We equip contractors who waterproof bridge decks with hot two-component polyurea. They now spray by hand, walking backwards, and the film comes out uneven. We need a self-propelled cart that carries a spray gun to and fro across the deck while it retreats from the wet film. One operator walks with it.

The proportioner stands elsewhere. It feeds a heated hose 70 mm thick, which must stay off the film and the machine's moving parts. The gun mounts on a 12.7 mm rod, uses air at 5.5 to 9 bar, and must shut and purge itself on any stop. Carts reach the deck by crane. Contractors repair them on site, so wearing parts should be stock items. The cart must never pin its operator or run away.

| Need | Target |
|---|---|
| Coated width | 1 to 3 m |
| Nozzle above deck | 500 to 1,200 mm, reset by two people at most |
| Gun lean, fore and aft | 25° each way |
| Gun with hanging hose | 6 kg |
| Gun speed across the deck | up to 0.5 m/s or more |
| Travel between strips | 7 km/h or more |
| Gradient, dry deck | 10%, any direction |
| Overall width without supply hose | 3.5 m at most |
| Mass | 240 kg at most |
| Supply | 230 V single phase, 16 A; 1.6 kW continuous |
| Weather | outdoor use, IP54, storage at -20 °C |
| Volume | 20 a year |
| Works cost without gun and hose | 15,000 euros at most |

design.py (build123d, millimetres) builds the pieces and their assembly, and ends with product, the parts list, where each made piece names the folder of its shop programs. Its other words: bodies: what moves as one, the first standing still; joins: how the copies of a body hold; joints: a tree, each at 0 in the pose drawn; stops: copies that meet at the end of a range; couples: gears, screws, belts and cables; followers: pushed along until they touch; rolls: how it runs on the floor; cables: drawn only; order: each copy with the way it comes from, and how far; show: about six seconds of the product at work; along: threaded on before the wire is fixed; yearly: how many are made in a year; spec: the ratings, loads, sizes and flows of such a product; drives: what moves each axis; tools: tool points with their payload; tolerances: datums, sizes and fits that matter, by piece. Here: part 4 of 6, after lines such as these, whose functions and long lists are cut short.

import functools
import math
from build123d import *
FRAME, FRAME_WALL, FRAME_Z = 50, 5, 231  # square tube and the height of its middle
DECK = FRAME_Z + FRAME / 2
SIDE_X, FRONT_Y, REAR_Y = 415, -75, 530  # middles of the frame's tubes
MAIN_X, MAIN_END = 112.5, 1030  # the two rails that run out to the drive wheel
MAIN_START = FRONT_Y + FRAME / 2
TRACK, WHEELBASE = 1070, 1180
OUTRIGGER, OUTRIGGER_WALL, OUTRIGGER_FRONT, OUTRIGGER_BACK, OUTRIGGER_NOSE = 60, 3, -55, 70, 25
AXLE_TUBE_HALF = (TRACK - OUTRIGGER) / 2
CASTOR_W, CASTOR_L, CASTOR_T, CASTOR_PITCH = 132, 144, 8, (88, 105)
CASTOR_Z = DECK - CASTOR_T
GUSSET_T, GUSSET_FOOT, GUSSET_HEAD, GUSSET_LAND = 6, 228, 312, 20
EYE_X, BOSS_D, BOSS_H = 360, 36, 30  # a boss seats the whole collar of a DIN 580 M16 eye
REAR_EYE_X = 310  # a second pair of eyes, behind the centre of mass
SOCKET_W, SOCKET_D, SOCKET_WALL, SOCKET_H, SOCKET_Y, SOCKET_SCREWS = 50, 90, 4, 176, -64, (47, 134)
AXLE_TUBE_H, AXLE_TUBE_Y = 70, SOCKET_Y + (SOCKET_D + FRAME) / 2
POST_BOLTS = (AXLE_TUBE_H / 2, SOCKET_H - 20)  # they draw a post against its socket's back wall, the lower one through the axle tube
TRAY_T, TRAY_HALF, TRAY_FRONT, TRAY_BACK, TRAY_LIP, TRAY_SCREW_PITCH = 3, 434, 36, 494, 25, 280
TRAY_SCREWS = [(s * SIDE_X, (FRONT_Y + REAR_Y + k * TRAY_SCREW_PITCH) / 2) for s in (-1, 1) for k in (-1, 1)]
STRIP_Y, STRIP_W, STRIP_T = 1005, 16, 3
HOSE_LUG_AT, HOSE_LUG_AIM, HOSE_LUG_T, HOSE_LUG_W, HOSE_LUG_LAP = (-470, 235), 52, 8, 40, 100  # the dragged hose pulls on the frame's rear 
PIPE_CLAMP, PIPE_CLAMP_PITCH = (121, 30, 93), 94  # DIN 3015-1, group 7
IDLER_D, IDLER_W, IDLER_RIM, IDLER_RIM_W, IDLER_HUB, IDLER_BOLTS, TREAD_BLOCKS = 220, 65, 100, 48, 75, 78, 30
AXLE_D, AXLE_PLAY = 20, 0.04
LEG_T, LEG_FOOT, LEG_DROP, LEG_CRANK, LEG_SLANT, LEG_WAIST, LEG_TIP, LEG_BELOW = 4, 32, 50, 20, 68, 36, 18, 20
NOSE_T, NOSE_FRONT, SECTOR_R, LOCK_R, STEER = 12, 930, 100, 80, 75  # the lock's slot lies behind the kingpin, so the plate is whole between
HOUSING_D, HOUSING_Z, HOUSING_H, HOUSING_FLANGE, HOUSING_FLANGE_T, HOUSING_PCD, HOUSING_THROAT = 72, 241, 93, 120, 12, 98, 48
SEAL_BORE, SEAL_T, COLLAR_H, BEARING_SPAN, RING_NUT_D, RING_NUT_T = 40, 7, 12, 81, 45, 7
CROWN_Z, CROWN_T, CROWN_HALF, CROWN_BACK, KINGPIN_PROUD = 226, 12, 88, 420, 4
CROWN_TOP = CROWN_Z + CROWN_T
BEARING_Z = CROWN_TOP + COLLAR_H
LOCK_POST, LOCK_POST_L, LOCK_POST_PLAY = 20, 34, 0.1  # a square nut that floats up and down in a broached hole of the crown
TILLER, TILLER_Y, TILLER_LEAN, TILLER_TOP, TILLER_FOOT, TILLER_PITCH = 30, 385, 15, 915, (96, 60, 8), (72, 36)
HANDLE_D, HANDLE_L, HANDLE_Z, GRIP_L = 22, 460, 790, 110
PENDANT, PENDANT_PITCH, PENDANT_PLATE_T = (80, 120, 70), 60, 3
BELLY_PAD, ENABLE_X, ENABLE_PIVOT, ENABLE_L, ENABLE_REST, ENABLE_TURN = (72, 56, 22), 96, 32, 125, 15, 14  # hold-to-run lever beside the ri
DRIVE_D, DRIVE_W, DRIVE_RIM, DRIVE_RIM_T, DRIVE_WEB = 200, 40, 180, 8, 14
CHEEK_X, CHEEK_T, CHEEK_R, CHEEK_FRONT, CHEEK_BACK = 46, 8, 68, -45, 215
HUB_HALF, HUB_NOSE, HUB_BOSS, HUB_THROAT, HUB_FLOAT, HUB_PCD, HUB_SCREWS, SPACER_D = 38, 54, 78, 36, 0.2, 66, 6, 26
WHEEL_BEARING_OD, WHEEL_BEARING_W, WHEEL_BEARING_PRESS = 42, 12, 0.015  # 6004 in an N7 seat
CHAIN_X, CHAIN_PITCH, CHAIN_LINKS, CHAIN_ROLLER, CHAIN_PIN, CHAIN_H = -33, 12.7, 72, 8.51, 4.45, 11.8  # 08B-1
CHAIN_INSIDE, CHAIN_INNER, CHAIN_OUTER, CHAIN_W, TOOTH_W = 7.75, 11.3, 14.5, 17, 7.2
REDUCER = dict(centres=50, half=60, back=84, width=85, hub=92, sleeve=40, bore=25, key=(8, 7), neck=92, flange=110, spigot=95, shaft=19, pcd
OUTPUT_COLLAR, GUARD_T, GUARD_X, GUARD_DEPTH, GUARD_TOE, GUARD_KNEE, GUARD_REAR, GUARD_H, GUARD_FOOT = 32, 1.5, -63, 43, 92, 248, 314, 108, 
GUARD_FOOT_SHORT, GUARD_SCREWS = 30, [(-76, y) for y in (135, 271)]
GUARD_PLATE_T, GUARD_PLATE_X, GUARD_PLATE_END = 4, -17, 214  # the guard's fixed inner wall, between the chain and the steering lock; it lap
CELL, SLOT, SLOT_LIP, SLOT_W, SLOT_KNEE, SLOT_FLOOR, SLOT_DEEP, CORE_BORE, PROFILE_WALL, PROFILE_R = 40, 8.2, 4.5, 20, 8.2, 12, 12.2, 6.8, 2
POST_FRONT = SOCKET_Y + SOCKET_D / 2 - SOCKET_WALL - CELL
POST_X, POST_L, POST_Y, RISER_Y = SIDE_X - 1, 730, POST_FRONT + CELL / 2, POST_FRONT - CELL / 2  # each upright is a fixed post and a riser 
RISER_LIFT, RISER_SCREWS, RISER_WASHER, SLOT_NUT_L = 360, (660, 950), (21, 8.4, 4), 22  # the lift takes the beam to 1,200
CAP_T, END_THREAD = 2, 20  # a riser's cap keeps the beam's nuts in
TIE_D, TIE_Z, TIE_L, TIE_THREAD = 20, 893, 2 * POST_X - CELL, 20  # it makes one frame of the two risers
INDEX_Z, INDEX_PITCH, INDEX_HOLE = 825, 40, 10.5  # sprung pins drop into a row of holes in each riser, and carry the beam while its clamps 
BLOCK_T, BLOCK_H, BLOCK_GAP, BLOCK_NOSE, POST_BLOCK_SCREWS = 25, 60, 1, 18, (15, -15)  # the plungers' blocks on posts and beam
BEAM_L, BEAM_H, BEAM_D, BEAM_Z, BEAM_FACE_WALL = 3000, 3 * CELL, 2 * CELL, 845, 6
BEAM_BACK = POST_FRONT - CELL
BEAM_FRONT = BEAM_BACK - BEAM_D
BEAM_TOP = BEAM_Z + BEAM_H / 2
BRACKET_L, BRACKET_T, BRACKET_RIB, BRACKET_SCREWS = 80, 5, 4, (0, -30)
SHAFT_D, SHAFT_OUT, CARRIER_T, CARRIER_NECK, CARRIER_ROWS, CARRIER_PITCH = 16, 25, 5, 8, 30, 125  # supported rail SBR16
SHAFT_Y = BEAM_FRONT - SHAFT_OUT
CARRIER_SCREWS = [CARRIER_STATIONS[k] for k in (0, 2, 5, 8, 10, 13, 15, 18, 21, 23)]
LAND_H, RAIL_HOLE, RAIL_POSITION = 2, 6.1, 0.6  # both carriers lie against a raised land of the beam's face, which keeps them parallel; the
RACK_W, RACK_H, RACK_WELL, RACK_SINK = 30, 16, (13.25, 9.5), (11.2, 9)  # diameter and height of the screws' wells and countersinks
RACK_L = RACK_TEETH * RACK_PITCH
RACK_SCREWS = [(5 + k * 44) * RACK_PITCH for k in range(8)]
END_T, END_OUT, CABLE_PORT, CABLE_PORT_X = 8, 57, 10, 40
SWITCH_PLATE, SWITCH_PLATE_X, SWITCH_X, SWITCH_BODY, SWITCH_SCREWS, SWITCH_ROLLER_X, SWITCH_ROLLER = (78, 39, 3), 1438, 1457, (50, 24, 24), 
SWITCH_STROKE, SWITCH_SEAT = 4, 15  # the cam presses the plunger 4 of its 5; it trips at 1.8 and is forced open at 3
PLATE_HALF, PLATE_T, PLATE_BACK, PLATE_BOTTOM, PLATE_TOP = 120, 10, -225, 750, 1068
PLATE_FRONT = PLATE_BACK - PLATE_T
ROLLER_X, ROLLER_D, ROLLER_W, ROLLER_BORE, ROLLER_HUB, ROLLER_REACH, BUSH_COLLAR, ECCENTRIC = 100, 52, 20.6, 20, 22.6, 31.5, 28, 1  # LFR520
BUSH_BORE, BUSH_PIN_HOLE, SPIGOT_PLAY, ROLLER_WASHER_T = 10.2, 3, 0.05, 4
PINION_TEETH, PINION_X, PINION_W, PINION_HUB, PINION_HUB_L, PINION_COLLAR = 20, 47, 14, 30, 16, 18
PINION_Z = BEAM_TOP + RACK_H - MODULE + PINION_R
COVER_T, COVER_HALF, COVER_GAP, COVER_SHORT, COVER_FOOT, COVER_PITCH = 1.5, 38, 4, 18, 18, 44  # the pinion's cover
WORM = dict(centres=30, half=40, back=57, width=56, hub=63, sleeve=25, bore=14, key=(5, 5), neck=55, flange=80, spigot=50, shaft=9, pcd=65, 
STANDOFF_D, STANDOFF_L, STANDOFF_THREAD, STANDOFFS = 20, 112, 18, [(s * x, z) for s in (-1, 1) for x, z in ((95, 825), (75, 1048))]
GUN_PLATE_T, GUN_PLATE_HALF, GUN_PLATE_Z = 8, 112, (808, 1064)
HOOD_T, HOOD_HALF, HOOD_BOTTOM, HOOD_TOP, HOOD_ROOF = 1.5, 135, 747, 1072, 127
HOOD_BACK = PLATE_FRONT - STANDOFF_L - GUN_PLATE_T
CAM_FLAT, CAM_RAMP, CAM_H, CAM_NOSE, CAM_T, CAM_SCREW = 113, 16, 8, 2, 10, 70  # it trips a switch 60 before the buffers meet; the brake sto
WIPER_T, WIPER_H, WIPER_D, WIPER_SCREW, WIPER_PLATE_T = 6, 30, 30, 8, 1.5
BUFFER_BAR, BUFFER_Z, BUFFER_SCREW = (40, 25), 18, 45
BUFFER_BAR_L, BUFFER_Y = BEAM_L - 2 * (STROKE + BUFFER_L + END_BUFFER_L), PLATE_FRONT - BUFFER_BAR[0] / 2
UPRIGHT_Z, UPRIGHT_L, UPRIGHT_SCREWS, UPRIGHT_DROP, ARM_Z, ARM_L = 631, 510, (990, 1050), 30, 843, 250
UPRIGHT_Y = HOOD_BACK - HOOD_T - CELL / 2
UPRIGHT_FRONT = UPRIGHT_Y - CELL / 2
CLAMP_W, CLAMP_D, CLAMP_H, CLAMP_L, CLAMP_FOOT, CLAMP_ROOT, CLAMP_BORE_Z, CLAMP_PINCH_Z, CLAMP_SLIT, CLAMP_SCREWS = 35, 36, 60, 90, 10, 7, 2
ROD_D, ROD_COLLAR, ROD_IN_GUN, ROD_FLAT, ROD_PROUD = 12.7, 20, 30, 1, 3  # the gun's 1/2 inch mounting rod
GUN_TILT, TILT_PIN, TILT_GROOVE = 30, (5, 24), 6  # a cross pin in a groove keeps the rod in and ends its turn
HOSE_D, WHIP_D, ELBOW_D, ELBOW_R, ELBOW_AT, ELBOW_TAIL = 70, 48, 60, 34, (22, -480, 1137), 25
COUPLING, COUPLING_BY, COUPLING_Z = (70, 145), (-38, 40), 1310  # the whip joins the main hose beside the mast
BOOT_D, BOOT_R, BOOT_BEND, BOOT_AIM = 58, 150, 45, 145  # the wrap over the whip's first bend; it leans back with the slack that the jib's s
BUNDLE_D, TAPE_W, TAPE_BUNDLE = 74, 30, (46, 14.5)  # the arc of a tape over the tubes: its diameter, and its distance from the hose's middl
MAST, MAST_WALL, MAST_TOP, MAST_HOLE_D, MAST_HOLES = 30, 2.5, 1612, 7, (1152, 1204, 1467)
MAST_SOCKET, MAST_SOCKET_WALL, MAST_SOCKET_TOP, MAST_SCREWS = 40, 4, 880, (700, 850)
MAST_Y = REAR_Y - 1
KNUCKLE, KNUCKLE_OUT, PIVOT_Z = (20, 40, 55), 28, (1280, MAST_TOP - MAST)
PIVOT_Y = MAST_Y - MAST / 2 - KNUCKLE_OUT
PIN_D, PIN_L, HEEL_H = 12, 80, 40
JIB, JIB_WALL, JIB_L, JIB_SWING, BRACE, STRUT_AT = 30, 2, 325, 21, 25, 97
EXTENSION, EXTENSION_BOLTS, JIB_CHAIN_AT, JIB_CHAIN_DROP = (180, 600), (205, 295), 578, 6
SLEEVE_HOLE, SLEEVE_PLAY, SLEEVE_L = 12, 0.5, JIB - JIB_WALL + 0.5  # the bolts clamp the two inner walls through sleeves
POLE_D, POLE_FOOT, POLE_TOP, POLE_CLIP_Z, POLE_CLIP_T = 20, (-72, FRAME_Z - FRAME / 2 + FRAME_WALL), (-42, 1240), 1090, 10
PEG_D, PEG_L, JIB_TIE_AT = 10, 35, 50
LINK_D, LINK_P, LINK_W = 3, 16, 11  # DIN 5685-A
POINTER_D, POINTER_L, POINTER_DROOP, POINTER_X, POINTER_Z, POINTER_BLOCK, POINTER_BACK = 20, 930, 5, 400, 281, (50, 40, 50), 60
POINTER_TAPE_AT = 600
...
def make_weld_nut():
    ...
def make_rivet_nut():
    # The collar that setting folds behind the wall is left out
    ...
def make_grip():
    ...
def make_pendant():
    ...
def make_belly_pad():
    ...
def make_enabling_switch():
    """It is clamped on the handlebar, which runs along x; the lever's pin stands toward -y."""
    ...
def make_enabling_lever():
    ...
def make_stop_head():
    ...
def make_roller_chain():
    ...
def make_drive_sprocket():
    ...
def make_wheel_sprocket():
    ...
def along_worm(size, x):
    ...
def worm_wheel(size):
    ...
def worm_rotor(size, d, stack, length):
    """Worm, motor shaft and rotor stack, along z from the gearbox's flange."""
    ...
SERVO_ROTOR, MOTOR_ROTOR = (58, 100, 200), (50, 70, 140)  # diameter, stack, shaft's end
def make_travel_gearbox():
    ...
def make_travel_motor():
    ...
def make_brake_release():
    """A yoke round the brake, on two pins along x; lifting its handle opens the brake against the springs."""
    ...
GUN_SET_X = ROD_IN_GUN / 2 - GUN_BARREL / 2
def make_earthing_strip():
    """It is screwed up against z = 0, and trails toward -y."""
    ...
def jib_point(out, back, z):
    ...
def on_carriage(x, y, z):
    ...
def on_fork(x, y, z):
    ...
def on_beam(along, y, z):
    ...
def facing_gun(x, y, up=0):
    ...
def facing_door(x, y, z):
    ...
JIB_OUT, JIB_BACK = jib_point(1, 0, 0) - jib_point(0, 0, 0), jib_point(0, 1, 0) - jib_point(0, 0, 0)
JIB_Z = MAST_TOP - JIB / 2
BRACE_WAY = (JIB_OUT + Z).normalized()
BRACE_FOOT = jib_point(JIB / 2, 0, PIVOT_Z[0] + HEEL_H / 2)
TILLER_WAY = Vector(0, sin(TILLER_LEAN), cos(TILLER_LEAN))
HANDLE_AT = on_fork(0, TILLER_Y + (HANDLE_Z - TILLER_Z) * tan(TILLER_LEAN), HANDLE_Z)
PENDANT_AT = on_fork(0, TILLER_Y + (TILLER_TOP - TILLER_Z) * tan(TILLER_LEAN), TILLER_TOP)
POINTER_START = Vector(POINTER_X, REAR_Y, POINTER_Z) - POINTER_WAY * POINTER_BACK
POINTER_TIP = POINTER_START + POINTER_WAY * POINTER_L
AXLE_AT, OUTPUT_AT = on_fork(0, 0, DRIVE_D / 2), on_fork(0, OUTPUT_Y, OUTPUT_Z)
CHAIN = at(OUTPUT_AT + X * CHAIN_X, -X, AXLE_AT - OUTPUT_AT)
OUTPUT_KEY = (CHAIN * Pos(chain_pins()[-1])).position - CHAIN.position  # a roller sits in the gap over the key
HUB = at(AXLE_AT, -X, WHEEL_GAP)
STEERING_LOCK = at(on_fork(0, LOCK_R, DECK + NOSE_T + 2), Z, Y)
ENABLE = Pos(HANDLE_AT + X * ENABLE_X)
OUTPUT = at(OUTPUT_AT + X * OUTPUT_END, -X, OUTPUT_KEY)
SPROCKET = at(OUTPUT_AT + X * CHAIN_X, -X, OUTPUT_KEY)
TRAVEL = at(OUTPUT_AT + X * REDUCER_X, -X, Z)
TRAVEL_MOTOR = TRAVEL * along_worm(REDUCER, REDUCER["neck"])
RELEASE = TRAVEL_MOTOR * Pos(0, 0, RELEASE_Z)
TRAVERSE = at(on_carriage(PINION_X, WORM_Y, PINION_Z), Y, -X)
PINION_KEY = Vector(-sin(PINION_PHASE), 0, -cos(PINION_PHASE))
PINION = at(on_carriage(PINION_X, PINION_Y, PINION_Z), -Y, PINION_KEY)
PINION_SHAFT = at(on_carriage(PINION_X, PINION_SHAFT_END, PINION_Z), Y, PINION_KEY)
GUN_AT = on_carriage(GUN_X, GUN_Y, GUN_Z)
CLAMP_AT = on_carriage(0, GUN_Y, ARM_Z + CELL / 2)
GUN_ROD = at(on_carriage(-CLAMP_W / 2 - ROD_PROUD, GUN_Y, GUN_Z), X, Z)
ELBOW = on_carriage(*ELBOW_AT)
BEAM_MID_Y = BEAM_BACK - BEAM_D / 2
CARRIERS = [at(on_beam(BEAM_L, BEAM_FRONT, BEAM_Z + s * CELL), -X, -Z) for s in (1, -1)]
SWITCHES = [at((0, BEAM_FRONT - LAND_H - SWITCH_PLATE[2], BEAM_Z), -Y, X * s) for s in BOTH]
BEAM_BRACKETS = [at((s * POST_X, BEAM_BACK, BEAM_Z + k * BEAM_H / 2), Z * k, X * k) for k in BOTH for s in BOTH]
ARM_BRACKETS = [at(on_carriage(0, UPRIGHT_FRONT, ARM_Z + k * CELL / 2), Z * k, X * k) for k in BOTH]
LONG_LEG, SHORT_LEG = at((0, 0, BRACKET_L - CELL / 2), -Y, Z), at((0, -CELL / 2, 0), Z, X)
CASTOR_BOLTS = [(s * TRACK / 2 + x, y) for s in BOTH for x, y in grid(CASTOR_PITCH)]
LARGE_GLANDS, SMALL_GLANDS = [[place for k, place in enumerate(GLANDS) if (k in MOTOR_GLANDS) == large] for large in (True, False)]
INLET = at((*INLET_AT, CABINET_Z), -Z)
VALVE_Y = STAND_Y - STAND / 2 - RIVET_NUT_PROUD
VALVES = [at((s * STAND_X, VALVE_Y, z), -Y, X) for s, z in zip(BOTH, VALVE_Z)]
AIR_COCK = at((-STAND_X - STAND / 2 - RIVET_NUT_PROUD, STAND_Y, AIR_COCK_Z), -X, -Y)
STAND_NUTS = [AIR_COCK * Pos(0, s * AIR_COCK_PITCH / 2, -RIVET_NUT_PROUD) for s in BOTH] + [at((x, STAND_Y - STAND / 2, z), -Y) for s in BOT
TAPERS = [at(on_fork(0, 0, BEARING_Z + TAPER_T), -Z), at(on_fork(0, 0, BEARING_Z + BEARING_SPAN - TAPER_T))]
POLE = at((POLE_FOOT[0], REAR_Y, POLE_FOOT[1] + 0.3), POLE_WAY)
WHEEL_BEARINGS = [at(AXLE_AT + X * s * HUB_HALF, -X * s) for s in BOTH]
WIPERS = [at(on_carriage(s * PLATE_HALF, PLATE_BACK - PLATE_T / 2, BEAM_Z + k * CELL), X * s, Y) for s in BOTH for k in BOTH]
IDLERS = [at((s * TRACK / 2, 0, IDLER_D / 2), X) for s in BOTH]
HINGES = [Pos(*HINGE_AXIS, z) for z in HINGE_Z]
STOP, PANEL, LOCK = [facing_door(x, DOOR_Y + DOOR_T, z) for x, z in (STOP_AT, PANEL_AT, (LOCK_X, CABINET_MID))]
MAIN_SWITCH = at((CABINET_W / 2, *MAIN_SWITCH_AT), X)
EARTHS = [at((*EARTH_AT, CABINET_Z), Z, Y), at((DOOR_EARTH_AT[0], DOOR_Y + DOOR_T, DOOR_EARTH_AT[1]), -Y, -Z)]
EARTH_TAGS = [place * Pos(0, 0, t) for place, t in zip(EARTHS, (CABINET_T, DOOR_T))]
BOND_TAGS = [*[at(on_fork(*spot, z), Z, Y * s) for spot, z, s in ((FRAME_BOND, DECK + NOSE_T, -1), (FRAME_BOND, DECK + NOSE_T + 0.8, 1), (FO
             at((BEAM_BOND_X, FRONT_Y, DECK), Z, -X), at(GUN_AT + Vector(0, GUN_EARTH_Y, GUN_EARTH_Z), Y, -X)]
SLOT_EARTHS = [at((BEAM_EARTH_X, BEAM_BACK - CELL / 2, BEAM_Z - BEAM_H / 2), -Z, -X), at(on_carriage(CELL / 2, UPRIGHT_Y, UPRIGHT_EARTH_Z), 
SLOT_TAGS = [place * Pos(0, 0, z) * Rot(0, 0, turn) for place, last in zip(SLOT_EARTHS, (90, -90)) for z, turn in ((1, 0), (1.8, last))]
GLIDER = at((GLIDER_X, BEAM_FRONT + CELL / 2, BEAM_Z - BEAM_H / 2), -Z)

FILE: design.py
POST_NUTS = [at((s * POST_X, POST_FRONT + CELL, DECK + z), Y, Z) for z in POST_BOLTS for s in BOTH]
TIE_ENDS = [at((s * (POST_X + CELL / 2), RISER_Y, TIE_Z), X * s) for s in BOTH]
POST_BLOCKS = [at((s * (POST_X + CELL / 2), RISER_Y, INDEX_Z), X * s, Y) for s in BOTH]
BEAM_BLOCKS = [at((s * (POST_X - CELL / 2 - BLOCK_GAP), RISER_Y, INDEX_Z), -X * s, Y) for s in BOTH]
BEAM_BLOCK_NUTS = [at((s * (POST_X - CELL / 2 - BLOCK_GAP - BLOCK_T / 2), BEAM_BACK, INDEX_Z + k * CELL / 2), Y) for s in BOTH for k in BOTH]

PLUNGERS = [place * Pos(0, 0, BLOCK_T) for place in POST_BLOCKS + BEAM_BLOCKS]
END_BUFFERS = [at((s * BEAM_L / 2, BUFFER_Y, BEAM_Z + BUFFER_Z), -X * s) for s in BOTH]
EYES = [Pos(s * x, y, z) for x, y, z in ((EYE_X, AXLE_TUBE_Y, DECK + AXLE_TUBE_H), (REAR_EYE_X, REAR_Y, DECK)) for s in BOTH]
HOSE_LUG = Vector(HOSE_LUG_AT[0], REAR_Y + FRAME / 2 + HOSE_LUG_T, HOSE_LUG_AT[1])
HOSE_WAY, HOSE_ANCHOR = Vector(cos(HOSE_LUG_AIM), 0, sin(HOSE_LUG_AIM)), HOSE_LUG + Y * PIPE_CLAMP[2] / 2
PIPE_CLAMPS = [at(HOSE_ANCHOR, Y * s, HOSE_WAY.cross(Y)) for s in BOTH]
RISER_NUTS = [at((s * POST_X, POST_FRONT, z), Y, Z) for z in RISER_SCREWS for s in BOTH]
RISER_TOPS = [Pos(s * POST_X, RISER_Y, DECK + POST_L) for s in BOTH]
EXTENSION_SLEEVES = [at(jib_point(out, JIB / 2 + s * JIB_WALL, JIB_Z), JIB_BACK * s) for s in BOTH for out in EXTENSION_BOLTS]
RISER_STOPS = [at((s * POST_X, POST_FRONT, RISER_SCREWS[0] - SLOT_NUT_L - RISER_LIFT), Y, Z) for s in BOTH]  # they meet the lower clamp nuts
RACK_NUTS = [at((x - RACK_L / 2, BEAM_FRONT + CELL / 2, BEAM_TOP)) for x in RACK_SCREWS]
SWITCH_NUTS = [at((s * x, BEAM_FRONT, BEAM_Z), -Y) for s in BOTH for x in SWITCH_SCREWS]
UPRIGHT_NUTS = [at(on_carriage(0, UPRIGHT_Y + CELL / 2, z), Y, Z) for z in UPRIGHT_SCREWS]
CLAMP_NUTS = [at(CLAMP_AT + Y * y, Z, Y) for y in CLAMP_SCREWS]
ELBOW_NUT = at(on_carriage(CELL / 2, UPRIGHT_Y, ELBOW_AT[2] - 12), X, Z)
STOP_NUT = at(on_carriage(0, UPRIGHT_Y + CELL / 2, HOOD_TOP + CAP[8][0] / 2 + UPRIGHT_DROP), Y, Z)  # its screw lands on the hood
HOSE_STRAP, BRACE_STRAP = (425, 52), (105, 30)  # how far out, and the bundle's distance from the tube's axis
COUPLING_FOOT = Vector(COUPLING_BY[0], MAST_Y + COUPLING_BY[1], COUPLING_Z)
COUPLING_TOP, BOOT_WAY = COUPLING_FOOT + Z * COUPLING[1], Vector(cos(BOOT_AIM), sin(BOOT_AIM), 0)
TAPES = [at(on_carriage(*point), way, Z - way * way.Z) for point, way in (((222, 270, 1119), Vector(0.66, 0.7, -0.25).normalized()), ((390, 337, 1103), Vector(0.88, 0.12, 0.42).normalized()))]  # x is up


def raised(places, height):
    return [place * Pos(0, 0, height) for place in places]


PLACES = {
    "Front tube": [at((-SIDE_X, FRONT_Y, FRAME_Z), X, Y)],
    "Side rail": [at((-SIDE_X, REAR_Y, FRAME_Z), -Y, X), at((SIDE_X, FRONT_Y, FRAME_Z), Y, -X)],
    "Side tie": [at((s * (MAIN_X + FRAME / 2), REAR_Y, FRAME_Z), X * s, -Y) for s in BOTH],
    "Main rail": [at((s * MAIN_X, MAIN_START, FRAME_Z), Y, -X) for s in BOTH],
    "Mast tie": [at((FRAME / 2 - MAIN_X, REAR_Y, FRAME_Z), X, Y)],
    "Axle tube": [at((-AXLE_TUBE_HALF, AXLE_TUBE_Y, DECK + AXLE_TUBE_H / 2), X, Y)],
    "Outrigger": [at((s * TRACK / 2, OUTRIGGER_FRONT, CASTOR_Z + CASTOR_T + OUTRIGGER / 2), Y, Z) for s in BOTH],
    "Castor plate": [Pos(s * TRACK / 2, 0, CASTOR_Z) for s in BOTH],
    "Gusset": [at((s * (SIDE_X + FRAME / 2), AXLE_TUBE_Y - (FRAME + GUSSET_T - s * GUSSET_T) / 2, 0), -Y * s, X * s) for s in BOTH],
    "Left socket": [at((-SIDE_X, SOCKET_Y, DECK), Z, Y)],
    "Right socket": [at((SIDE_X, SOCKET_Y, DECK), Z, -Y)],
    "Eye boss": EYES, "Eye bolt": raised(EYES, BOSS_H),
    "Hose lug": [at(HOSE_LUG, -Y, X)],
    "Nose plate": [Pos(0, WHEELBASE, DECK)],
    "Left stand post": [Pos(-STAND_X, STAND_Y, STAND_FOOT)],
    "Right stand post": [Pos(STAND_X, STAND_Y, STAND_FOOT)],
    "Stay": [at((s * (STAND_X - STAY_RUN[0]), REAR_Y + MAST_SOCKET / 2, STAY_Z), (s * sin(STAY_ANGLE), cos(STAY_ANGLE), 0), (s * cos(STAY_ANGLE), -sin(STAY_ANGLE), 0)) for s in BOTH],
    "Mast socket": [Pos(0, REAR_Y, DECK)],
    "Pointer block": [Pos(POINTER_X, REAR_Y, DECK)],
    "Socket nut": [at((s * (SIDE_X + SOCKET_W / 2), POST_Y, DECK + z), X * s) for s in BOTH for z in SOCKET_SCREWS],
    "Mast nut": [at((0, REAR_Y + MAST_SOCKET / 2, z), Y) for z in MAST_SCREWS],
    "Stand nut": STAND_NUTS,
    "Rail plug": [at((s * MAIN_X, MAIN_END, FRAME_Z), Y) for s in BOTH],
    "Stand plug": [Pos(s * STAND_X, STAND_Y, STAND_TOP) for s in BOTH],
    "Pipe clamp half": PIPE_CLAMPS,
    "Pipe clamp screw": [PIPE_CLAMPS[1] * Pos(s * PIPE_CLAMP_PITCH / 2, 0, PIPE_CLAMP[2] / 2) for s in BOTH],
    "Tray": [Pos(0, 0, DECK)],
    "Tray screw": [Pos(x, y, DECK + TRAY_T) for x, y in TRAY_SCREWS],
    "Earthing strip": [Pos(s * MAIN_X, STRIP_Y, STAND_FOOT) for s in BOTH],
    "Strip screw, thread lock": [at((s * MAIN_X, STRIP_Y, STAND_FOOT - STRIP_T), -Z) for s in BOTH],
    "Pointer": [at(POINTER_START, POINTER_WAY, Y.cross(POINTER_WAY) * -1)],
    "Pointer screw": [Pos(POINTER_X, REAR_Y, POINTER_Z + POINTER_D / 2 / cos(POINTER_DROOP) + 20.2)],
    "Pointer tape": [at(POINTER_START + POINTER_WAY * POINTER_TAPE_AT, POINTER_WAY)],
    "Pointer chain": [at(POINTER_TIP + X * LINK_D / 2, Z, Y)],
    "Chain screw, thread lock": [at(POINTER_TIP + X * LINK_D, X), at(jib_point(JIB_CHAIN_AT, JIB / 2 - RIVET_NUT_PROUD - LINK_D, JIB_Z - JIB_CHAIN_DROP), -JIB_BACK)],
    "Fork leg": [at((s * TRACK / 2, 0, CASTOR_Z), -Z, X * k) for s in BOTH for k in BOTH],
    "Castor bolt": [Pos(x, y, CASTOR_Z + CASTOR_T) for x, y in CASTOR_BOLTS],
    "Castor nut": [at((x, y, CASTOR_Z - LEG_T), -Z, Y) for x, y in CASTOR_BOLTS],
    "Idler axle": raised(IDLERS, -IDLER_AXLE_L / 2),
    "Idler tyre": IDLERS, "Idler rim": IDLERS, "Idler bearings": IDLERS,
    "Idler screw, thread lock": [at((s * TRACK / 2 + k * (LEG_INSIDE + LEG_T), 0, IDLER_D / 2), X * k) for s in BOTH for k in BOTH],
    "Head housing": [Pos(0, WHEELBASE, HOUSING_Z)],
    "Housing screw": [Pos(on_fork(x, y, DECK + NOSE_T + HOUSING_FLANGE_T)) for x, y in ring(HOUSING_PCD)],
    "Kingpin bearing cup": TAPERS, "Kingpin bearing cone": TAPERS,
    "Kingpin seal": [Pos(0, WHEELBASE, HOUSING_Z)],
    "Kingpin nut": [Pos(0, WHEELBASE, BEARING_Z + BEARING_SPAN + k * RING_NUT_T) for k in range(2)],
    "Dust cap": [Pos(0, WHEELBASE, HOUSING_Z + HOUSING_H)],
    "Kingpin": [Pos(0, WHEELBASE, CROWN_TOP)],
    "Fork crown": [Pos(0, WHEELBASE, CROWN_Z)],
    "Fork cheek": [at(AXLE_AT + X * x, X, Y) for x in (-CHEEK_X - CHEEK_T, CHEEK_X)],
    "Lock post": [Pos(on_fork(0, LOCK_R, DECK - LOCK_POST_L))],
    "Lock washer": [Pos(on_fork(0, LOCK_R, DECK + NOSE_T))],
    "Steering lock stud": [STEERING_LOCK], "Steering lock lever": [STEERING_LOCK],
    "Tiller foot": [Pos(on_fork(0, TILLER_Y, CROWN_TOP))],
    "Tiller": [at(on_fork(0, TILLER_Y, TILLER_Z), TILLER_WAY, TILLER_WAY.cross(X))],
    "Handlebar": [at(HANDLE_AT - X * HANDLE_L / 2, X)],
    "Grip": [at(HANDLE_AT + X * s * HANDLE_L / 2, X * s) for s in BOTH],
    "Pendant plate": [Pos(PENDANT_AT)],
    "Pendant": [Pos(PENDANT_AT + Z * PENDANT_PLATE_T)],
    "Pendant stop button": [Pos(PENDANT_AT + Vector(8, -25, PENDANT_PLATE_T + PENDANT[2]))],
    "Belly button": [at(PENDANT_AT + Vector(0, PENDANT[1] / 2, PENDANT_PLATE_T + PENDANT[2] / 2), Y)],
    "Enabling switch": [ENABLE], "Enabling lever": [ENABLE * Pos(0, -ENABLE_PIVOT, 0) * Rot(0, 0, -ENABLE_REST)],
    "Pendant screw": [at(PENDANT_AT + Vector(x, y), -Z) for x, y in grid((PENDANT_PITCH, 1.5 * PENDANT_PITCH))[::3]],
    "Tiller screw": [Pos(on_fork(x, y, TILLER_Z)) for x, y in TILLER_SCREWS],
    "Drive hub": [HUB], "Drive tyre": [HUB], "Drive disc": [HUB],
    "Disc screw, thread lock": [HUB * at((x, y, -DRIVE_WEB / 2), -Z) for x, y in DISC_HOLES],
    "Wheel sprocket": raised([HUB], -CHAIN_X),
    "Sprocket screw, thread lock": [HUB * Pos(x, y, TOOTH_W / 2 - CHAIN_X) for x, y in SPROCKET_HOLES],
    "Wheel bearing outer ring": WHEEL_BEARINGS, "Wheel bearing inner ring": WHEEL_BEARINGS,
    "Hub spacer": [at(AXLE_AT - X * HUB_SPACER_L / 2, X)],
    "Side spacer": [at(AXLE_AT + X * s * HUB_HALF, X * s) for s in BOTH],
    "Drive axle": [at(AXLE_AT - X * DRIVE_AXLE_L / 2, X)],
    "Axle screw, thread lock": [at(AXLE_AT + X * s * (CHEEK_X + CHEEK_T), X * s) for s in BOTH],
    "Travel gearbox": [TRAVEL],
    "Travel motor": [TRAVEL_MOTOR], "Travel rotor": [TRAVEL_MOTOR], "Brake release": [RELEASE],
    "Travel worm wheel": [at(TRAVEL.position, -X, OUTPUT_KEY)],
    "Gearbox screw, thread lock": [at(on_fork(x, y, CROWN_Z - 1.6), -Z) for x, y in REDUCER_SCREWS],
    "Gearbox washer": [at(on_fork(x, y, CROWN_Z), -Z) for x, y in REDUCER_SCREWS],
    "Output shaft": [OUTPUT],
    "Output key": [OUTPUT * Pos(OUTPUT_KEYS[0][3], 0, OUTPUT_KEYS[0][0])],
    "Sprocket key": [OUTPUT * Pos(OUTPUT_KEYS[1][3], 0, OUTPUT_KEYS[1][0])],
    "Output washer": [at(OUTPUT.position + X * 0.5, X)],
    "Output screw, thread lock": [at(OUTPUT.position + X * 4.5, X)],
    "Drive sprocket": [SPROCKET],
    "Set screw, thread lock": [SPROCKET * at((0, REDUCER["bore"] / 2 + 10, 16), Y), PINION * at((0, WORM["bore"] / 2 + 10, PINION_W + PINION_HUB_L / 2), Y), Pos(GUN_AT + Vector(GUN_SET_X, 0, ROD_D / 2 - ROD_FLAT + 10))],
    "Drive chain": [CHAIN],
    "Chain guard": [at(on_fork(GUARD_X, 0, CROWN_TOP), X, Y)],
    "Guard plate": [at(on_fork(GUARD_PLATE_X, 0, CROWN_TOP), X, Y)],
    "Guard screw, thread lock": [Pos(on_fork(x, y, CROWN_TOP + GUARD_T)) for x, y in GUARD_SCREWS],
    "Post": [Pos(s * POST_X, POST_Y, DECK) for s in BOTH],
    "Post screw": [at((s * (POST_X + CELL / 2 - SLOT_DEEP + 40), POST_Y, DECK + z), X * s) for s in BOTH for z in SOCKET_SCREWS],  # its tip stands in the post's slot
    "Post nut": POST_NUTS, "Post bolt": raised(POST_NUTS[:2], SOCKET_WALL + FRAME),
    "Socket washer": raised(POST_NUTS[2:], SOCKET_WALL), "Socket screw": raised(POST_NUTS[2:], SOCKET_WALL + 1.6),
    "Post cap": [Pos(s * POST_X, POST_Y, DECK + POST_L) for s in BOTH],
    "Post plunger block": POST_BLOCKS,
    "Post block nut": [at((s * (POST_X + CELL / 2), POST_Y, INDEX_Z), X * s, Z) for s in BOTH],
    "Post block screw": [place * Pos(CELL, y, BLOCK_T) for place in POST_BLOCKS for y in POST_BLOCK_SCREWS],
    "Index plunger": PLUNGERS, "Index plunger pin": PLUNGERS,
    "Riser": [Pos(s * POST_X, RISER_Y, DECK) for s in BOTH],
    "Riser cap": RISER_TOPS, "Riser cap screw, thread lock": raised(RISER_TOPS, CAP_T),
    "Riser stop": RISER_STOPS, "Riser stop screw, thread lock": raised(RISER_STOPS, 10 - SLOT_DEEP),
    "Riser nut": RISER_NUTS, "Riser washer": raised(RISER_NUTS, CELL), "Riser screw": raised(RISER_NUTS, CELL + RISER_WASHER[2]),
    "Riser tie": [at((-TIE_L / 2, RISER_Y, TIE_Z), X)], "Tie washer": TIE_ENDS, "Tie screw, thread lock": raised(TIE_ENDS, RISER_WASHER[2]),
    "Beam": [at(on_beam(0, BEAM_MID_Y, BEAM_Z), X, Y)],
    "Beam bracket": BEAM_BRACKETS,
    "Height nut": [place * LONG_LEG for place in BEAM_BRACKETS],
    "Height screw": [place * LONG_LEG * Pos(x, 0, BRACKET_T) for place in BEAM_BRACKETS for x in BRACKET_SCREWS],
    "Beam nut": [place * SHORT_LEG for place in BEAM_BRACKETS],
    "Beam screw": raised([place * SHORT_LEG for place in BEAM_BRACKETS], BRACKET_T),
    "Beam plunger block": BEAM_BLOCKS, "Beam block nut": BEAM_BLOCK_NUTS, "Beam block screw": raised(BEAM_BLOCK_NUTS, CELL),
    "Shaft carrier": CARRIERS,
    "Guide shaft": [place * Pos(0, SHAFT_OUT, 0) for place in CARRIERS],
    "Carrier screw, thread lock": [place * at((s * CARRIER_ROWS / 2, CARRIER_T, z), Y) for place in CARRIERS for z in CARRIER_SCREWS for s in BOTH],
    "Rack": [Pos(-RACK_L / 2, BEAM_FRONT, BEAM_TOP)],
    "Rack nut": RACK_NUTS, "Rack screw, thread lock": raised(RACK_NUTS, RACK_SINK[1]),
    "End plate": [at(on_beam(x, BEAM_MID_Y, BEAM_Z), X, Y) for x in (-END_T, BEAM_L)],
    "End screw, thread lock": [at((s * (BEAM_L / 2 + END_T), BEAM_MID_Y + y, BEAM_Z + z), X * s) for s in BOTH for y, z in BEAM_CORES],
    "End grommet": [at((s * (BEAM_L / 2 + END_T), BEAM_MID_Y - END_PORT, BEAM_Z), X * s) for s in BOTH],
    "End buffer": END_BUFFERS, "End buffer screw, thread lock": [place * at((0, 0, -END_T), -Z) for place in END_BUFFERS],
    "Earth glider": [GLIDER],
    "Beam grommet": [at((s * CABLE_PORT_X, BEAM_BACK, BEAM_Z + PORT_Z), Y) for s in BOTH],
    "Switch plate": [place * Pos(SWITCH_PLATE_X, 0, -SWITCH_PLATE[2]) for place in SWITCHES],
    "Limit switch": SWITCHES,
    "Limit switch roller": [place * Pos(SWITCH_ROLLER_X, 0, 0) for place in SWITCHES],
    "Switch nut": SWITCH_NUTS, "Switch screw": raised(SWITCH_NUTS, LAND_H + SWITCH_PLATE[2] + SWITCH_SEAT),
    "Carriage plate": [facing_gun(0, PLATE_BACK)],
    "Eccentric bush": [at(on_carriage(x, PLATE_BACK, BEAM_Z + z), Y, X * math.copysign(1, -x)) for x, z in ROLLERS],
    "Track roller": [facing_gun(x, SHAFT_Y, z) for x, z in ROLLERS],
    "Track roller inner ring": [facing_gun(x, SHAFT_Y + ROLLER_HUB / 2, z) for x, z in ROLLERS],
    "Roller washer": [at(on_carriage(x, SHAFT_Y + ROLLER_HUB / 2, BEAM_Z + z), Y) for x, z in ROLLER_BOLTS],
    "Roller bolt": [at(on_carriage(x, SHAFT_Y + ROLLER_HUB / 2 + ROLLER_WASHER_T, BEAM_Z + z), Y) for x, z in ROLLER_BOLTS],
    "Roller nut": [facing_gun(x, PLATE_FRONT, z) for x, z in ROLLER_BOLTS],
    "Traverse gearbox": [TRAVERSE],
    "Traverse motor": [TRAVERSE * along_worm(WORM, WORM["neck"])], "Traverse motor cowl": [TRAVERSE * along_worm(WORM, WORM["neck"])], "Traverse rotor": [TRAVERSE * along_worm(WORM, WORM["neck"])],
    "Traverse worm wheel": [at(TRAVERSE.position, Y, PINION_KEY)],
    "Flange screw, thread lock": [at(on_carriage(x, PLATE_BACK, BEAM_Z + z), Y) for x, z in WORM_SCREWS],
    "Pinion": [PINION], "Pinion shaft": [PINION_SHAFT],
    "Worm wheel key": [PINION_SHAFT * Pos(PINION_KEYS[0][3], 0, PINION_KEYS[0][0])],
    "Pinion key": [PINION_SHAFT * Pos(PINION_KEYS[1][3], 0, PINION_KEYS[1][0])],
    "Pinion shaft washer": [at(PINION_SHAFT.position - Y * 0.5, -Y)],
    "Pinion shaft screw, thread lock": [at(PINION_SHAFT.position - Y * 3, -Y)],
    "Pinion cover": [facing_gun(PINION_X, COVER_Y, PINION_Z - BEAM_Z)],
    "Cover screw, thread lock": [at(on_carriage(PINION_X + x, PLATE_BACK + COVER_T, PINION_Z + z), Y) for x, z in COVER_SCREWS],
    "Switch cam": [Pos(on_carriage(0, PLATE_BACK, BEAM_Z - CAM_T / 2))],
    "Cam screw, thread lock": [facing_gun(s * CAM_SCREW, PLATE_FRONT) for s in BOTH],
    "Wiper felt": WIPERS, "Wiper plate": raised(WIPERS, WIPER_T),
    "Wiper screw, thread lock": [place * Pos(0, s * WIPER_SCREW, WIPER_T + WIPER_PLATE_T) for place in WIPERS for s in BOTH],
    "Buffer bar": [at(on_carriage(-BUFFER_BAR_L / 2, BUFFER_Y, BEAM_Z + BUFFER_Z), X, Y)],
    "Bar screw, thread lock": [at(on_carriage(x, PLATE_BACK, BEAM_Z + z), Y) for x, z in BAR_SCREWS],
    "Buffer": [at(on_carriage(s * BUFFER_BAR_L / 2, BUFFER_Y, BEAM_Z + BUFFER_Z), X * s) for s in BOTH],
    "Hood standoff": [facing_gun(x, PLATE_FRONT, z - BEAM_Z) for x, z in STANDOFFS],
    "Standoff screw, thread lock": [at(on_carriage(x, PLATE_BACK, z), Y) for x, z in STANDOFFS],
    "Gun plate": [facing_gun(0, HOOD_BACK + GUN_PLATE_T)],
    "Hood": [facing_gun(0, HOOD_BACK)],
    "Hood screw": [facing_gun(x, HOOD_BACK - HOOD_T, z - BEAM_Z) for x, z in STANDOFFS],
    "Upright nut": UPRIGHT_NUTS, "Upright screw": raised(UPRIGHT_NUTS, HOOD_T + GUN_PLATE_T),
    "Gun upright": [Pos(on_carriage(0, UPRIGHT_Y, UPRIGHT_Z))],
    "Stop nut": [STOP_NUT], "Stop screw, thread lock": [STOP_NUT],
    "Gun arm": [at(on_carriage(0, UPRIGHT_FRONT, ARM_Z), -Y)],
    "Arm bracket": ARM_BRACKETS,
    "Arm nut": [place * leg for leg in (LONG_LEG, SHORT_LEG * Rot(0, 0, 90)) for place in ARM_BRACKETS],
    "Arm screw": raised([place * leg for leg in (LONG_LEG, SHORT_LEG) for place in ARM_BRACKETS], BRACKET_T),
    "Gun clamp": [Pos(CLAMP_AT)],
    "Clamp nut": CLAMP_NUTS, "Clamp screw": raised(CLAMP_NUTS, CLAMP_FOOT),
    "Pinch screw": [at(CLAMP_AT + Vector(0, -CLAMP_D / 2, CLAMP_PINCH_Z), -Y)],
    "Gun rod": [GUN_ROD], "Tilt pin": [GUN_ROD * at((0, -TILT_PIN[1] / 2, ROD_PIN_Z), Y)],
    "Spray gun": [Pos(GUN_AT)], "Spray gun nozzle": [Pos(GUN_AT)],
    "Hose elbow": [Pos(ELBOW)], "Elbow nut": [ELBOW_NUT], "Elbow screw": raised([ELBOW_NUT], BRACKET_T),
    "Mast": [Pos(0, MAST_Y, DECK)],
    "Mast screw": [at((0, MAST_Y + MAST / 2 + 20, z), Y) for z in MAST_SCREWS],
    "Mast plug": [Pos(0, MAST_Y, MAST_TOP)],
    "Knuckle": [Pos(0, MAST_Y - MAST / 2 - KNUCKLE[1] / 2, z - FLANGED_BUSH_T - KNUCKLE[2]) for z in PIVOT_Z],
    "Jib bush": [Pos(0, PIVOT_Y, z - FLANGED_BUSH_T) for z in PIVOT_Z],
    "Pole clip": [Pos(0, MAST_Y, POLE_CLIP_Z)],
    "Mast peg": [at((MAST / 2, MAST_Y, POLE_CLIP_Z + POLE_CLIP_T / 2), X)],
    "Cable pole": [POLE],
    "Pole plug": [POLE * Pos(0, 0, POLE_WAY.length)],
    "Pole screw": [at((POLE_CLIP_X, REAR_Y + POLE_D / 2 + 10, POLE_CLIP_Z + POLE_CLIP_T / 2), Y)],
    "Jib": [at(jib_point(0, 0, JIB_Z), JIB_OUT, Z)],
    "Jib extension": [at(jib_point(0, JIB, JIB_Z), JIB_OUT, Z)],
    "Jib brace": [at(BRACE_FOOT, BRACE_WAY, (Z - JIB_OUT).normalized())],
    "Jib strut": [at(jib_point(STRUT_AT, 0, PIVOT_Z[1] - STRUT_L), Z, JIB_OUT)],

    "Jib heel": [at(jib_point(0, 0, PIVOT_Z[0]), Z, JIB_OUT)],
    "Jib pin": [Pos(0, PIVOT_Y, z - PIN_L) for z in (PIVOT_Z[0] + HEEL_H, MAST_TOP)],
    "Jib plug": [at(jib_point(out, back, JIB_Z), JIB_OUT * way, Z) for out, back, way in ((JIB_L, 0, 1), (EXTENSION[0], JIB, -1), (EXTENSION[1], JIB, 1))],
    "Extension sleeve": EXTENSION_SLEEVES, "Extension bolt": raised(EXTENSION_SLEEVES[:2], SLEEVE_L), "Extension nut": raised(EXTENSION_SLEEVES[2:], SLEEVE_L),
    "Jib nut": [at(jib_point(JIB_CHAIN_AT, JIB / 2, JIB_Z - JIB_CHAIN_DROP), -JIB_BACK)],
    "Jib chain": [at(jib_point(JIB_CHAIN_AT, (JIB - LINK_D) / 2 - RIVET_NUT_PROUD, JIB_Z - JIB_CHAIN_DROP), Z, JIB_OUT)],
    "Hose strap": [at(jib_point(HOSE_STRAP[0], JIB, JIB_Z), JIB_OUT, Z)],
    "Cable tie": [at(jib_point(JIB_TIE_AT, 0, JIB_Z), JIB_OUT, Z)],
    "Brace strap": [at(BRACE_FOOT + BRACE_WAY * BRACE_STRAP[0] * 0.7, BRACE_WAY, (Z - JIB_OUT).normalized())],
    "Cabinet": [CABINET], "Cabinet floor": [Pos(0, CABINET_BACK, CABINET_Z)], "Cabinet roof": [at((0, CABINET_BACK, CABINET_TOP), -Z, -X)],
    "Cabinet screw": [at((s * STAND_X, CABINET_BACK - STAND_WALL, z), -Y) for s in BOTH for z in STAND_BOLTS],
    "Cabinet nut": [at((s * STAND_X, CABINET_BACK + CABINET_T, z), Y) for s in BOTH for z in STAND_BOLTS],
    "Hinge nut": [at((CABINET_T - CABINET_W / 2, HINGE_AXIS[1] - HINGE_SCREW, z), X) for z in HINGE_SCREWS],
    "Roof nut": [at((x, y, CABINET_TOP - CABINET_T), -Z) for x, y in REGULATOR_SCREWS],
    "Earth stud": EARTHS, "Earth terminal": EARTH_TAGS, "Earth nut": raised(EARTH_TAGS, 0.8),
    "Door": [facing_door(0, DOOR_Y, CABINET_MID)],
    "Door gasket": [facing_door(0, DOOR_Y - GASKET_T, CABINET_MID)],
    "Cabinet hinge leaf": HINGES, "Door hinge leaf": HINGES,
    "Cabinet hinge screw": [at((-HINGE_T - CABINET_W / 2, HINGE_AXIS[1] - HINGE_SCREW, z), -X) for z in HINGE_SCREWS],
    "Door hinge screw, thread lock": [at((DOOR_SCREW_X, DOOR_Y, z), -Y) for z in HINGE_SCREWS],
    "Door lock": [LOCK], "Door lock knob": [LOCK], "Door lock tongue": [LOCK],
    "Door lock nut": [LOCK * at((0, 0, -DOOR_T), -Z)], "Tongue screw": [LOCK * at((0, 0, -LOCK_DEPTH - LOCK_PLAY - 3), -Z)],
    "Stop button": [STOP], "Stop button contacts": [STOP],
    "Operator panel": [PANEL], "Panel screw": [at((x, DOOR_Y, z), -Y) for x, z in PANEL_SCREWS],
    "Main switch knob": [MAIN_SWITCH], "Main switch": [MAIN_SWITCH],
    "Filter fan": [at((CABINET_W / 2, *FAN_AT), X)], "Outlet filter": [at((-CABINET_W / 2, *OUTLET_AT), -X)],
    "Bond terminal": BOND_TAGS, "Bond screw, thread lock": raised(BOND_TAGS[1:], 0.8),
    "Slot earth nut": SLOT_EARTHS, "Contact washer": SLOT_EARTHS, "Slot earth terminal": SLOT_TAGS, "Slot earth screw, thread lock": raised(SLOT_TAGS[1::2], 0.8),
    "Backplate standoff": [facing_door(x, CABINET_BACK, z) for x, z in BACKPLATE_SCREWS],
    "Backplate": [facing_door(0, BACKPLATE_Y - BACKPLATE_T, CABINET_MID)],
    "Backplate screw": [facing_door(x, BACKPLATE_Y, z) for x, z in BACKPLATE_SCREWS],
    "DIN rail": [facing_door(0, BACKPLATE_Y, z) for z in DIN_Z],
    "DIN screw": [facing_door(x, BACKPLATE_Y + 1, z) for x, z in DIN_SCREWS],
    **{name: [facing_door(size[0], BACKPLATE_Y, DIN_Z[1])] for name, size in MODULES.items()},
    "Terminal strip": [facing_door(TERMINALS[0], BACKPLATE_Y, DIN_Z[0])],
    **{name: [facing_door(size[0], BACKPLATE_Y, size[1])] for name, size in UNITS.items()},
    "Unit screw": [facing_door(x, BACKPLATE_Y + 3, z) for x, z in UNIT_SCREWS],
    "Board spacer": [facing_door(x, BACKPLATE_Y, z) for x, z in BOARD_SCREWS],
    "Interface board": [facing_door(BOARD_AT[0], BACKPLATE_Y + BOARD_GAP, BOARD_AT[1])],
    "Board screw": [facing_door(x, BACKPLATE_Y + BOARD_GAP + BOARD[2], z) for x, z in BOARD_SCREWS],
    "Cable gland": SMALL_GLANDS, "Motor gland": LARGE_GLANDS,
    **{name: [place * at((0, 0, -CABINET_T), -Z) for place in glands] for name, glands in (("Gland nut", SMALL_GLANDS), ("Motor gland nut", LARGE_GLANDS))},
    "Gun valve": VALVES[:1], "Gun valve coil": VALVES[:1], "Air valve": VALVES[1:], "Air valve coil": VALVES[1:],
    "Valve screw": [at((x, VALVE_Y - VALVE[1], z), -Y) for s in BOTH for x, z in valve_screws(s)],
    "Air regulator": [Pos(*REGULATOR_AT, CABINET_TOP)],
    "Regulator screw, thread lock": [Pos(x, y, CABINET_TOP + 3) for x, y in REGULATOR_SCREWS],
    "Air cock": [AIR_COCK],
    "Air cock screw": [AIR_COCK * Pos(0, s * AIR_COCK_PITCH / 2, 3) for s in BOTH],
    "Hose coupling": [Pos(COUPLING_FOOT)],
    "Mast strap": [Pos(0, MAST_Y, COUPLING_Z + 110)],
    "Hose tape": TAPES,
    "Tool case": [Pos(*TOOL_CASE_AT, DECK + TRAY_T)],
    "Tool case latch": [Pos(TOOL_CASE_AT[0] + s * CASE_LATCH_X, TOOL_CASE_AT[1], DECK + TRAY_T + TOOL_CASE[2] - CASE_HANDLE) for s in BOTH],
    "Mains inlet": [INLET], "Inlet nut": [INLET * at((0, 0, -CABINET_T), -Z)],
}

SCREWS = {
    "Tray screw": "ISO7380 M5x10", "Strip screw, thread lock": "ISO7380 M5x10", "Pointer screw": "ISO4017 M8x20", "Chain screw, thread lock": "ISO7380 M4x12",
    "Castor bolt": "ISO4017 M10x25", "Castor nut": "ISO7040 M10", "Idler screw, thread lock": "ISO4017 M10x20", "Housing screw": "ISO4762 M8x25",
    "Pendant screw": "ISO4762 M5x12", "Tiller screw": "ISO4762 M8x20", "Sprocket screw, thread lock": "ISO7380 M6x16", "Disc screw, thread lock": "ISO4762 M6x25", "Axle screw, thread lock": "ISO4017 M12x25",
    "Gearbox screw, thread lock": "ISO4762 M8x25", "Output screw, thread lock": "ISO4762 M8x16", "Set screw, thread lock": "ISO4026 M6x10", "Guard screw, thread lock": "ISO7380 M5x10",
    "Post screw": "ISO4017 M8x40", "Riser screw": "ISO4762 M8x55", "Riser stop screw, thread lock": "ISO4026 M8x10", "Riser cap screw, thread lock": "ISO7380 M8x16",
    "Post bolt": "ISO4762 M8x65", "Socket screw": "ISO4762 M8x16", "Tie screw, thread lock": "ISO4762 M8x60", "Post block screw": "ISO4762 M8x35", "Beam block screw": "ISO4762 M8x50",
    "End buffer screw, thread lock": "ISO7380 M8x16", "Bar screw, thread lock": "ISO7380 M6x25", "Pipe clamp screw": "ISO4017 M6x100", "Slot earth screw, thread lock": "ISO7380 M5x12",
    "Height screw": "ISO4762 M8x16", "Beam screw": "ISO4762 M8x16", "Carrier screw, thread lock": "ISO7380 M5x12",
    "Rack screw, thread lock": "ISO10642 M5x20", "End screw, thread lock": "ISO7380 M8x25", "Switch screw": "ISO4762 M5x30", "Roller bolt": "ISO4017 M10x55", "Roller nut": "ISO7040 M10",
    "Flange screw, thread lock": "ISO7380 M6x20", "Pinion shaft screw, thread lock": "ISO4762 M5x12", "Cam screw, thread lock": "ISO4762 M4x16", "Cover screw, thread lock": "ISO7380 M4x10", "Wiper screw, thread lock": "ISO7380 M4x16",
    "Standoff screw, thread lock": "ISO7380 M8x25", "Hood screw": "ISO7380 M8x25", "Upright screw": "ISO4017 M8x20", "Arm screw": "ISO4762 M8x16", "Clamp screw": "ISO4762 M8x20",
    "Pinch screw": "ISO4762 M6x30", "Elbow screw": "ISO4762 M8x16", "Stop screw, thread lock": "ISO4762 M8x10", "Mast screw": "ISO4017 M8x20", "Pole screw": "ISO4762 M5x10",
    "Extension bolt": "ISO4762 M6x70", "Extension nut": "ISO7040 M6", "Cabinet screw": "ISO7380 M6x12", "Earth nut": "ISO7040 M5", "Bond screw, thread lock": "ISO7380 M5x10", "Tongue screw": "ISO7380 M5x8", "Panel screw": "ISO7380 M4x8",
    "Cabinet hinge screw": "ISO7380 M4x12", "Door hinge screw, thread lock": "ISO7380 M4x8", "Backplate screw": "ISO7380 M5x10", "DIN screw": "ISO7380 M4x8", "Unit screw": "ISO7380 M4x8",
    "Board screw": "ISO4762 M3x6", "Valve screw": "ISO4762 M4x30 A2", "Regulator screw, thread lock": "ISO7380 M4x8 A2", "Air cock screw": "ISO7380 M4x12 A2",
}


def placed(name, shape=None):
    shape = fastener(SCREWS[name]) if shape is None else shape
    return [place * shape for place in PLACES[name]]


def every(*names):
    return [f"{name}-{k + 1}" for name in names for k in range(len(PLACES[name]))]


def some(name, *numbers):
    return [f"{name}-{k}" for k in numbers]


if __name__ == "__main__":
    assembly = Compound(children=[
        *placed("Front tube", make_front_tube()),  # Front tube
        *placed("Side rail", make_side_rail()),  # Side rail
        *placed("Side tie", make_side_tie()),  # Side tie
        *placed("Main rail", make_main_rail()),  # Main rail
        *placed("Mast tie", make_mast_tie()),  # Mast tie
        *placed("Axle tube", make_axle_tube()),  # Axle tube
        *placed("Outrigger", make_outrigger()),  # Outrigger
        *placed("Castor plate", make_castor_plate()),  # Castor plate
        *placed("Gusset", make_gusset()),  # Gusset
        *placed("Left socket", make_left_socket()),  # Left socket
        *placed("Right socket", make_right_socket()),  # Right socket
        *placed("Eye boss", make_eye_boss()),  # Eye boss
        *placed("Hose lug", make_hose_lug()),  # Hose lug
        *placed("Nose plate", make_nose_plate()),  # Nose plate
        *placed("Left stand post", make_left_stand_post()),  # Left stand post
        *placed("Right stand post", make_right_stand_post()),  # Right stand post
        *placed("Stay", make_stay()),  # Stay
        *placed("Mast socket", make_mast_socket()),  # Mast socket
        *placed("Pointer block", make_pointer_block()),  # Pointer block
        *placed("Socket nut", make_weld_nut()),  # Socket nut
        *placed("Mast nut", make_weld_nut()),  # Mast nut
        *placed("Stand nut", make_rivet_nut()),  # Stand nut
        *placed("Rail plug", tube_plug(FRAME, FRAME, FRAME_WALL)),  # Rail plug
        *placed("Stand plug", tube_plug(STAND, STAND, STAND_WALL)),  # Stand plug
        *placed("Eye bolt", make_eye_bolt()),  # Eye bolt
        *placed("Pipe clamp half", make_pipe_clamp_half()),  # Pipe clamp half
        *placed("Pipe clamp screw"),  # Pipe clamp screw
        *placed("Tray", make_tray()),  # Tray
        *placed("Tray screw"),  # Tray screw
        *placed("Earthing strip", make_earthing_strip()),  # Earthing strip
        *placed("Strip screw, thread lock"),  # Strip screw, thread lock
        *placed("Pointer", make_pointer()),  # Pointer
        *placed("Pointer screw"),  # Pointer screw
        *placed("Pointer tape", sleeve(POINTER_D + 3, POINTER_D + 0.1, TAPE_W)),  # Pointer tape
        *placed("Pointer chain", link_chain(12)),  # Pointer chain
        *placed("Chain screw, thread lock"),  # Chain screw, thread lock
        *placed("Fork leg", make_fork_leg()),  # Fork leg
        *placed("Castor bolt"),  # Castor bolt
        *placed("Castor nut"),  # Castor nut
        *placed("Idler axle", make_idler_axle()),  # Idler axle
        *placed("Idler tyre", make_idler_tyre()),  # Idler tyre
        *placed("Idler rim", make_idler_rim()),  # Idler rim
        *placed("Idler bearings", make_idler_bearings()),  # Idler bearings
        *placed("Idler screw, thread lock"),  # Idler screw, thread lock
        *placed("Head housing", make_head_housing()),  # Head housing
        *placed("Housing screw"),  # Housing screw
        *placed("Kingpin bearing cup", make_taper_cup()),  # Kingpin bearing cup
        *placed("Kingpin bearing cone", make_taper_cone()),  # Kingpin bearing cone
        *placed("Kingpin seal", make_shaft_seal()),  # Kingpin seal
        *placed("Kingpin nut", make_ring_nut()),  # Kingpin nut
        *placed("Dust cap", make_dust_cap()),  # Dust cap
        *placed("Kingpin", make_kingpin()),  # Kingpin
        *placed("Fork crown", make_fork_crown()),  # Fork crown
        *placed("Fork cheek", make_fork_cheek()),  # Fork cheek
        *placed("Lock post", make_lock_post()),  # Lock post
        *placed("Lock washer", sleeve(20, 10.5, 2)),  # Lock washer
        *placed("Steering lock stud", make_clamping_lever_insert()),  # Steering lock stud
        *placed("Steering lock lever", make_clamping_lever_lever()),  # Steering lock lever
        *placed("Tiller foot", make_tiller_foot()),  # Tiller foot
        *placed("Tiller", make_tiller()),  # Tiller
        *placed("Handlebar", make_handlebar()),  # Handlebar
        *placed("Grip", make_grip()),  # Grip
        *placed("Pendant plate", make_pendant_plate()),  # Pendant plate
        *placed("Pendant", make_pendant()),  # Pendant
        *placed("Pendant stop button", make_stop_head()),  # Pendant stop button
        *placed("Belly button", make_belly_pad()),  # Belly button
        *placed("Enabling switch", make_enabling_switch()),  # Enabling switch
        *placed("Enabling lever", make_enabling_lever()),  # Enabling lever
        *placed("Pendant screw"),  # Pendant screw
        *placed("Tiller screw"),  # Tiller screw
        *placed("Drive hub", make_drive_hub()),  # Drive hub
        *placed("Drive tyre", make_drive_tyre()),  # Drive tyre
        *placed("Drive disc", make_drive_disc()),  # Drive disc
        *placed("Disc screw, thread lock"),  # Disc screw, thread lock
        *placed("Wheel sprocket", make_wheel_sprocket()),  # Wheel sprocket
        *placed("Sprocket screw, thread lock"),  # Sprocket screw, thread lock
        *placed("Wheel bearing outer ring", sleeve(WHEEL_BEARING_OD, 27.1, WHEEL_BEARING_W)),  # Wheel bearing outer ring
        *placed("Wheel bearing inner ring", sleeve(27, AXLE_D, WHEEL_BEARING_W)),  # Wheel bearing inner ring
        *placed("Hub spacer", make_hub_spacer()),  # Hub spacer
        *placed("Side spacer", make_side_spacer()),  # Side spacer
        *placed("Drive axle", make_drive_axle()),  # Drive axle
        *placed("Axle screw, thread lock"),  # Axle screw, thread lock
        *placed("Travel gearbox", make_travel_gearbox()),  # Travel gearbox
        *placed("Travel motor", make_travel_motor()),  # Travel motor
        *placed("Brake release", make_brake_release()),  # Brake release
        *placed("Travel rotor", worm_rotor(REDUCER, *SERVO_ROTOR)),  # Travel rotor
        *placed("Travel worm wheel", worm_wheel(REDUCER)),  # Travel worm wheel
        *placed("Gearbox screw, thread lock"),  # Gearbox screw, thread lock
        *placed("Gearbox washer", sleeve(16, 8.4, 1.6)),  # Gearbox washer
        *placed("Output shaft", make_output_shaft()),  # Output shaft
        *placed("Output key", parallel_key(OUTPUT_KEYS[0][1], 8, 7)),  # Output key
        *placed("Sprocket key", parallel_key(OUTPUT_KEYS[1][1], 8, 7)),  # Sprocket key
        *placed("Output washer", sleeve(36, 8.4, 4)),  # Output washer
        *placed("Output screw, thread lock"),  # Output screw, thread lock
        *placed("Drive sprocket", make_drive_sprocket()),  # Drive sprocket
        *placed("Set screw, thread lock"),  # Set screw, thread lock
        *placed("Drive chain", make_roller_chain()),  # Drive chain
        *placed("Chain guard", make_chain_guard()),  # Chain guard
        *placed("Guard plate", make_guard_plate()),  # Guard plate
        *placed("Guard screw, thread lock"),  # Guard screw, thread lock
        *placed("Post", make_post()),  # Post
        *placed("Post screw"),  # Post screw
        *placed("Post nut", slot_nut(8)),  # Post nut
        *placed("Post bolt"),  # Post bolt
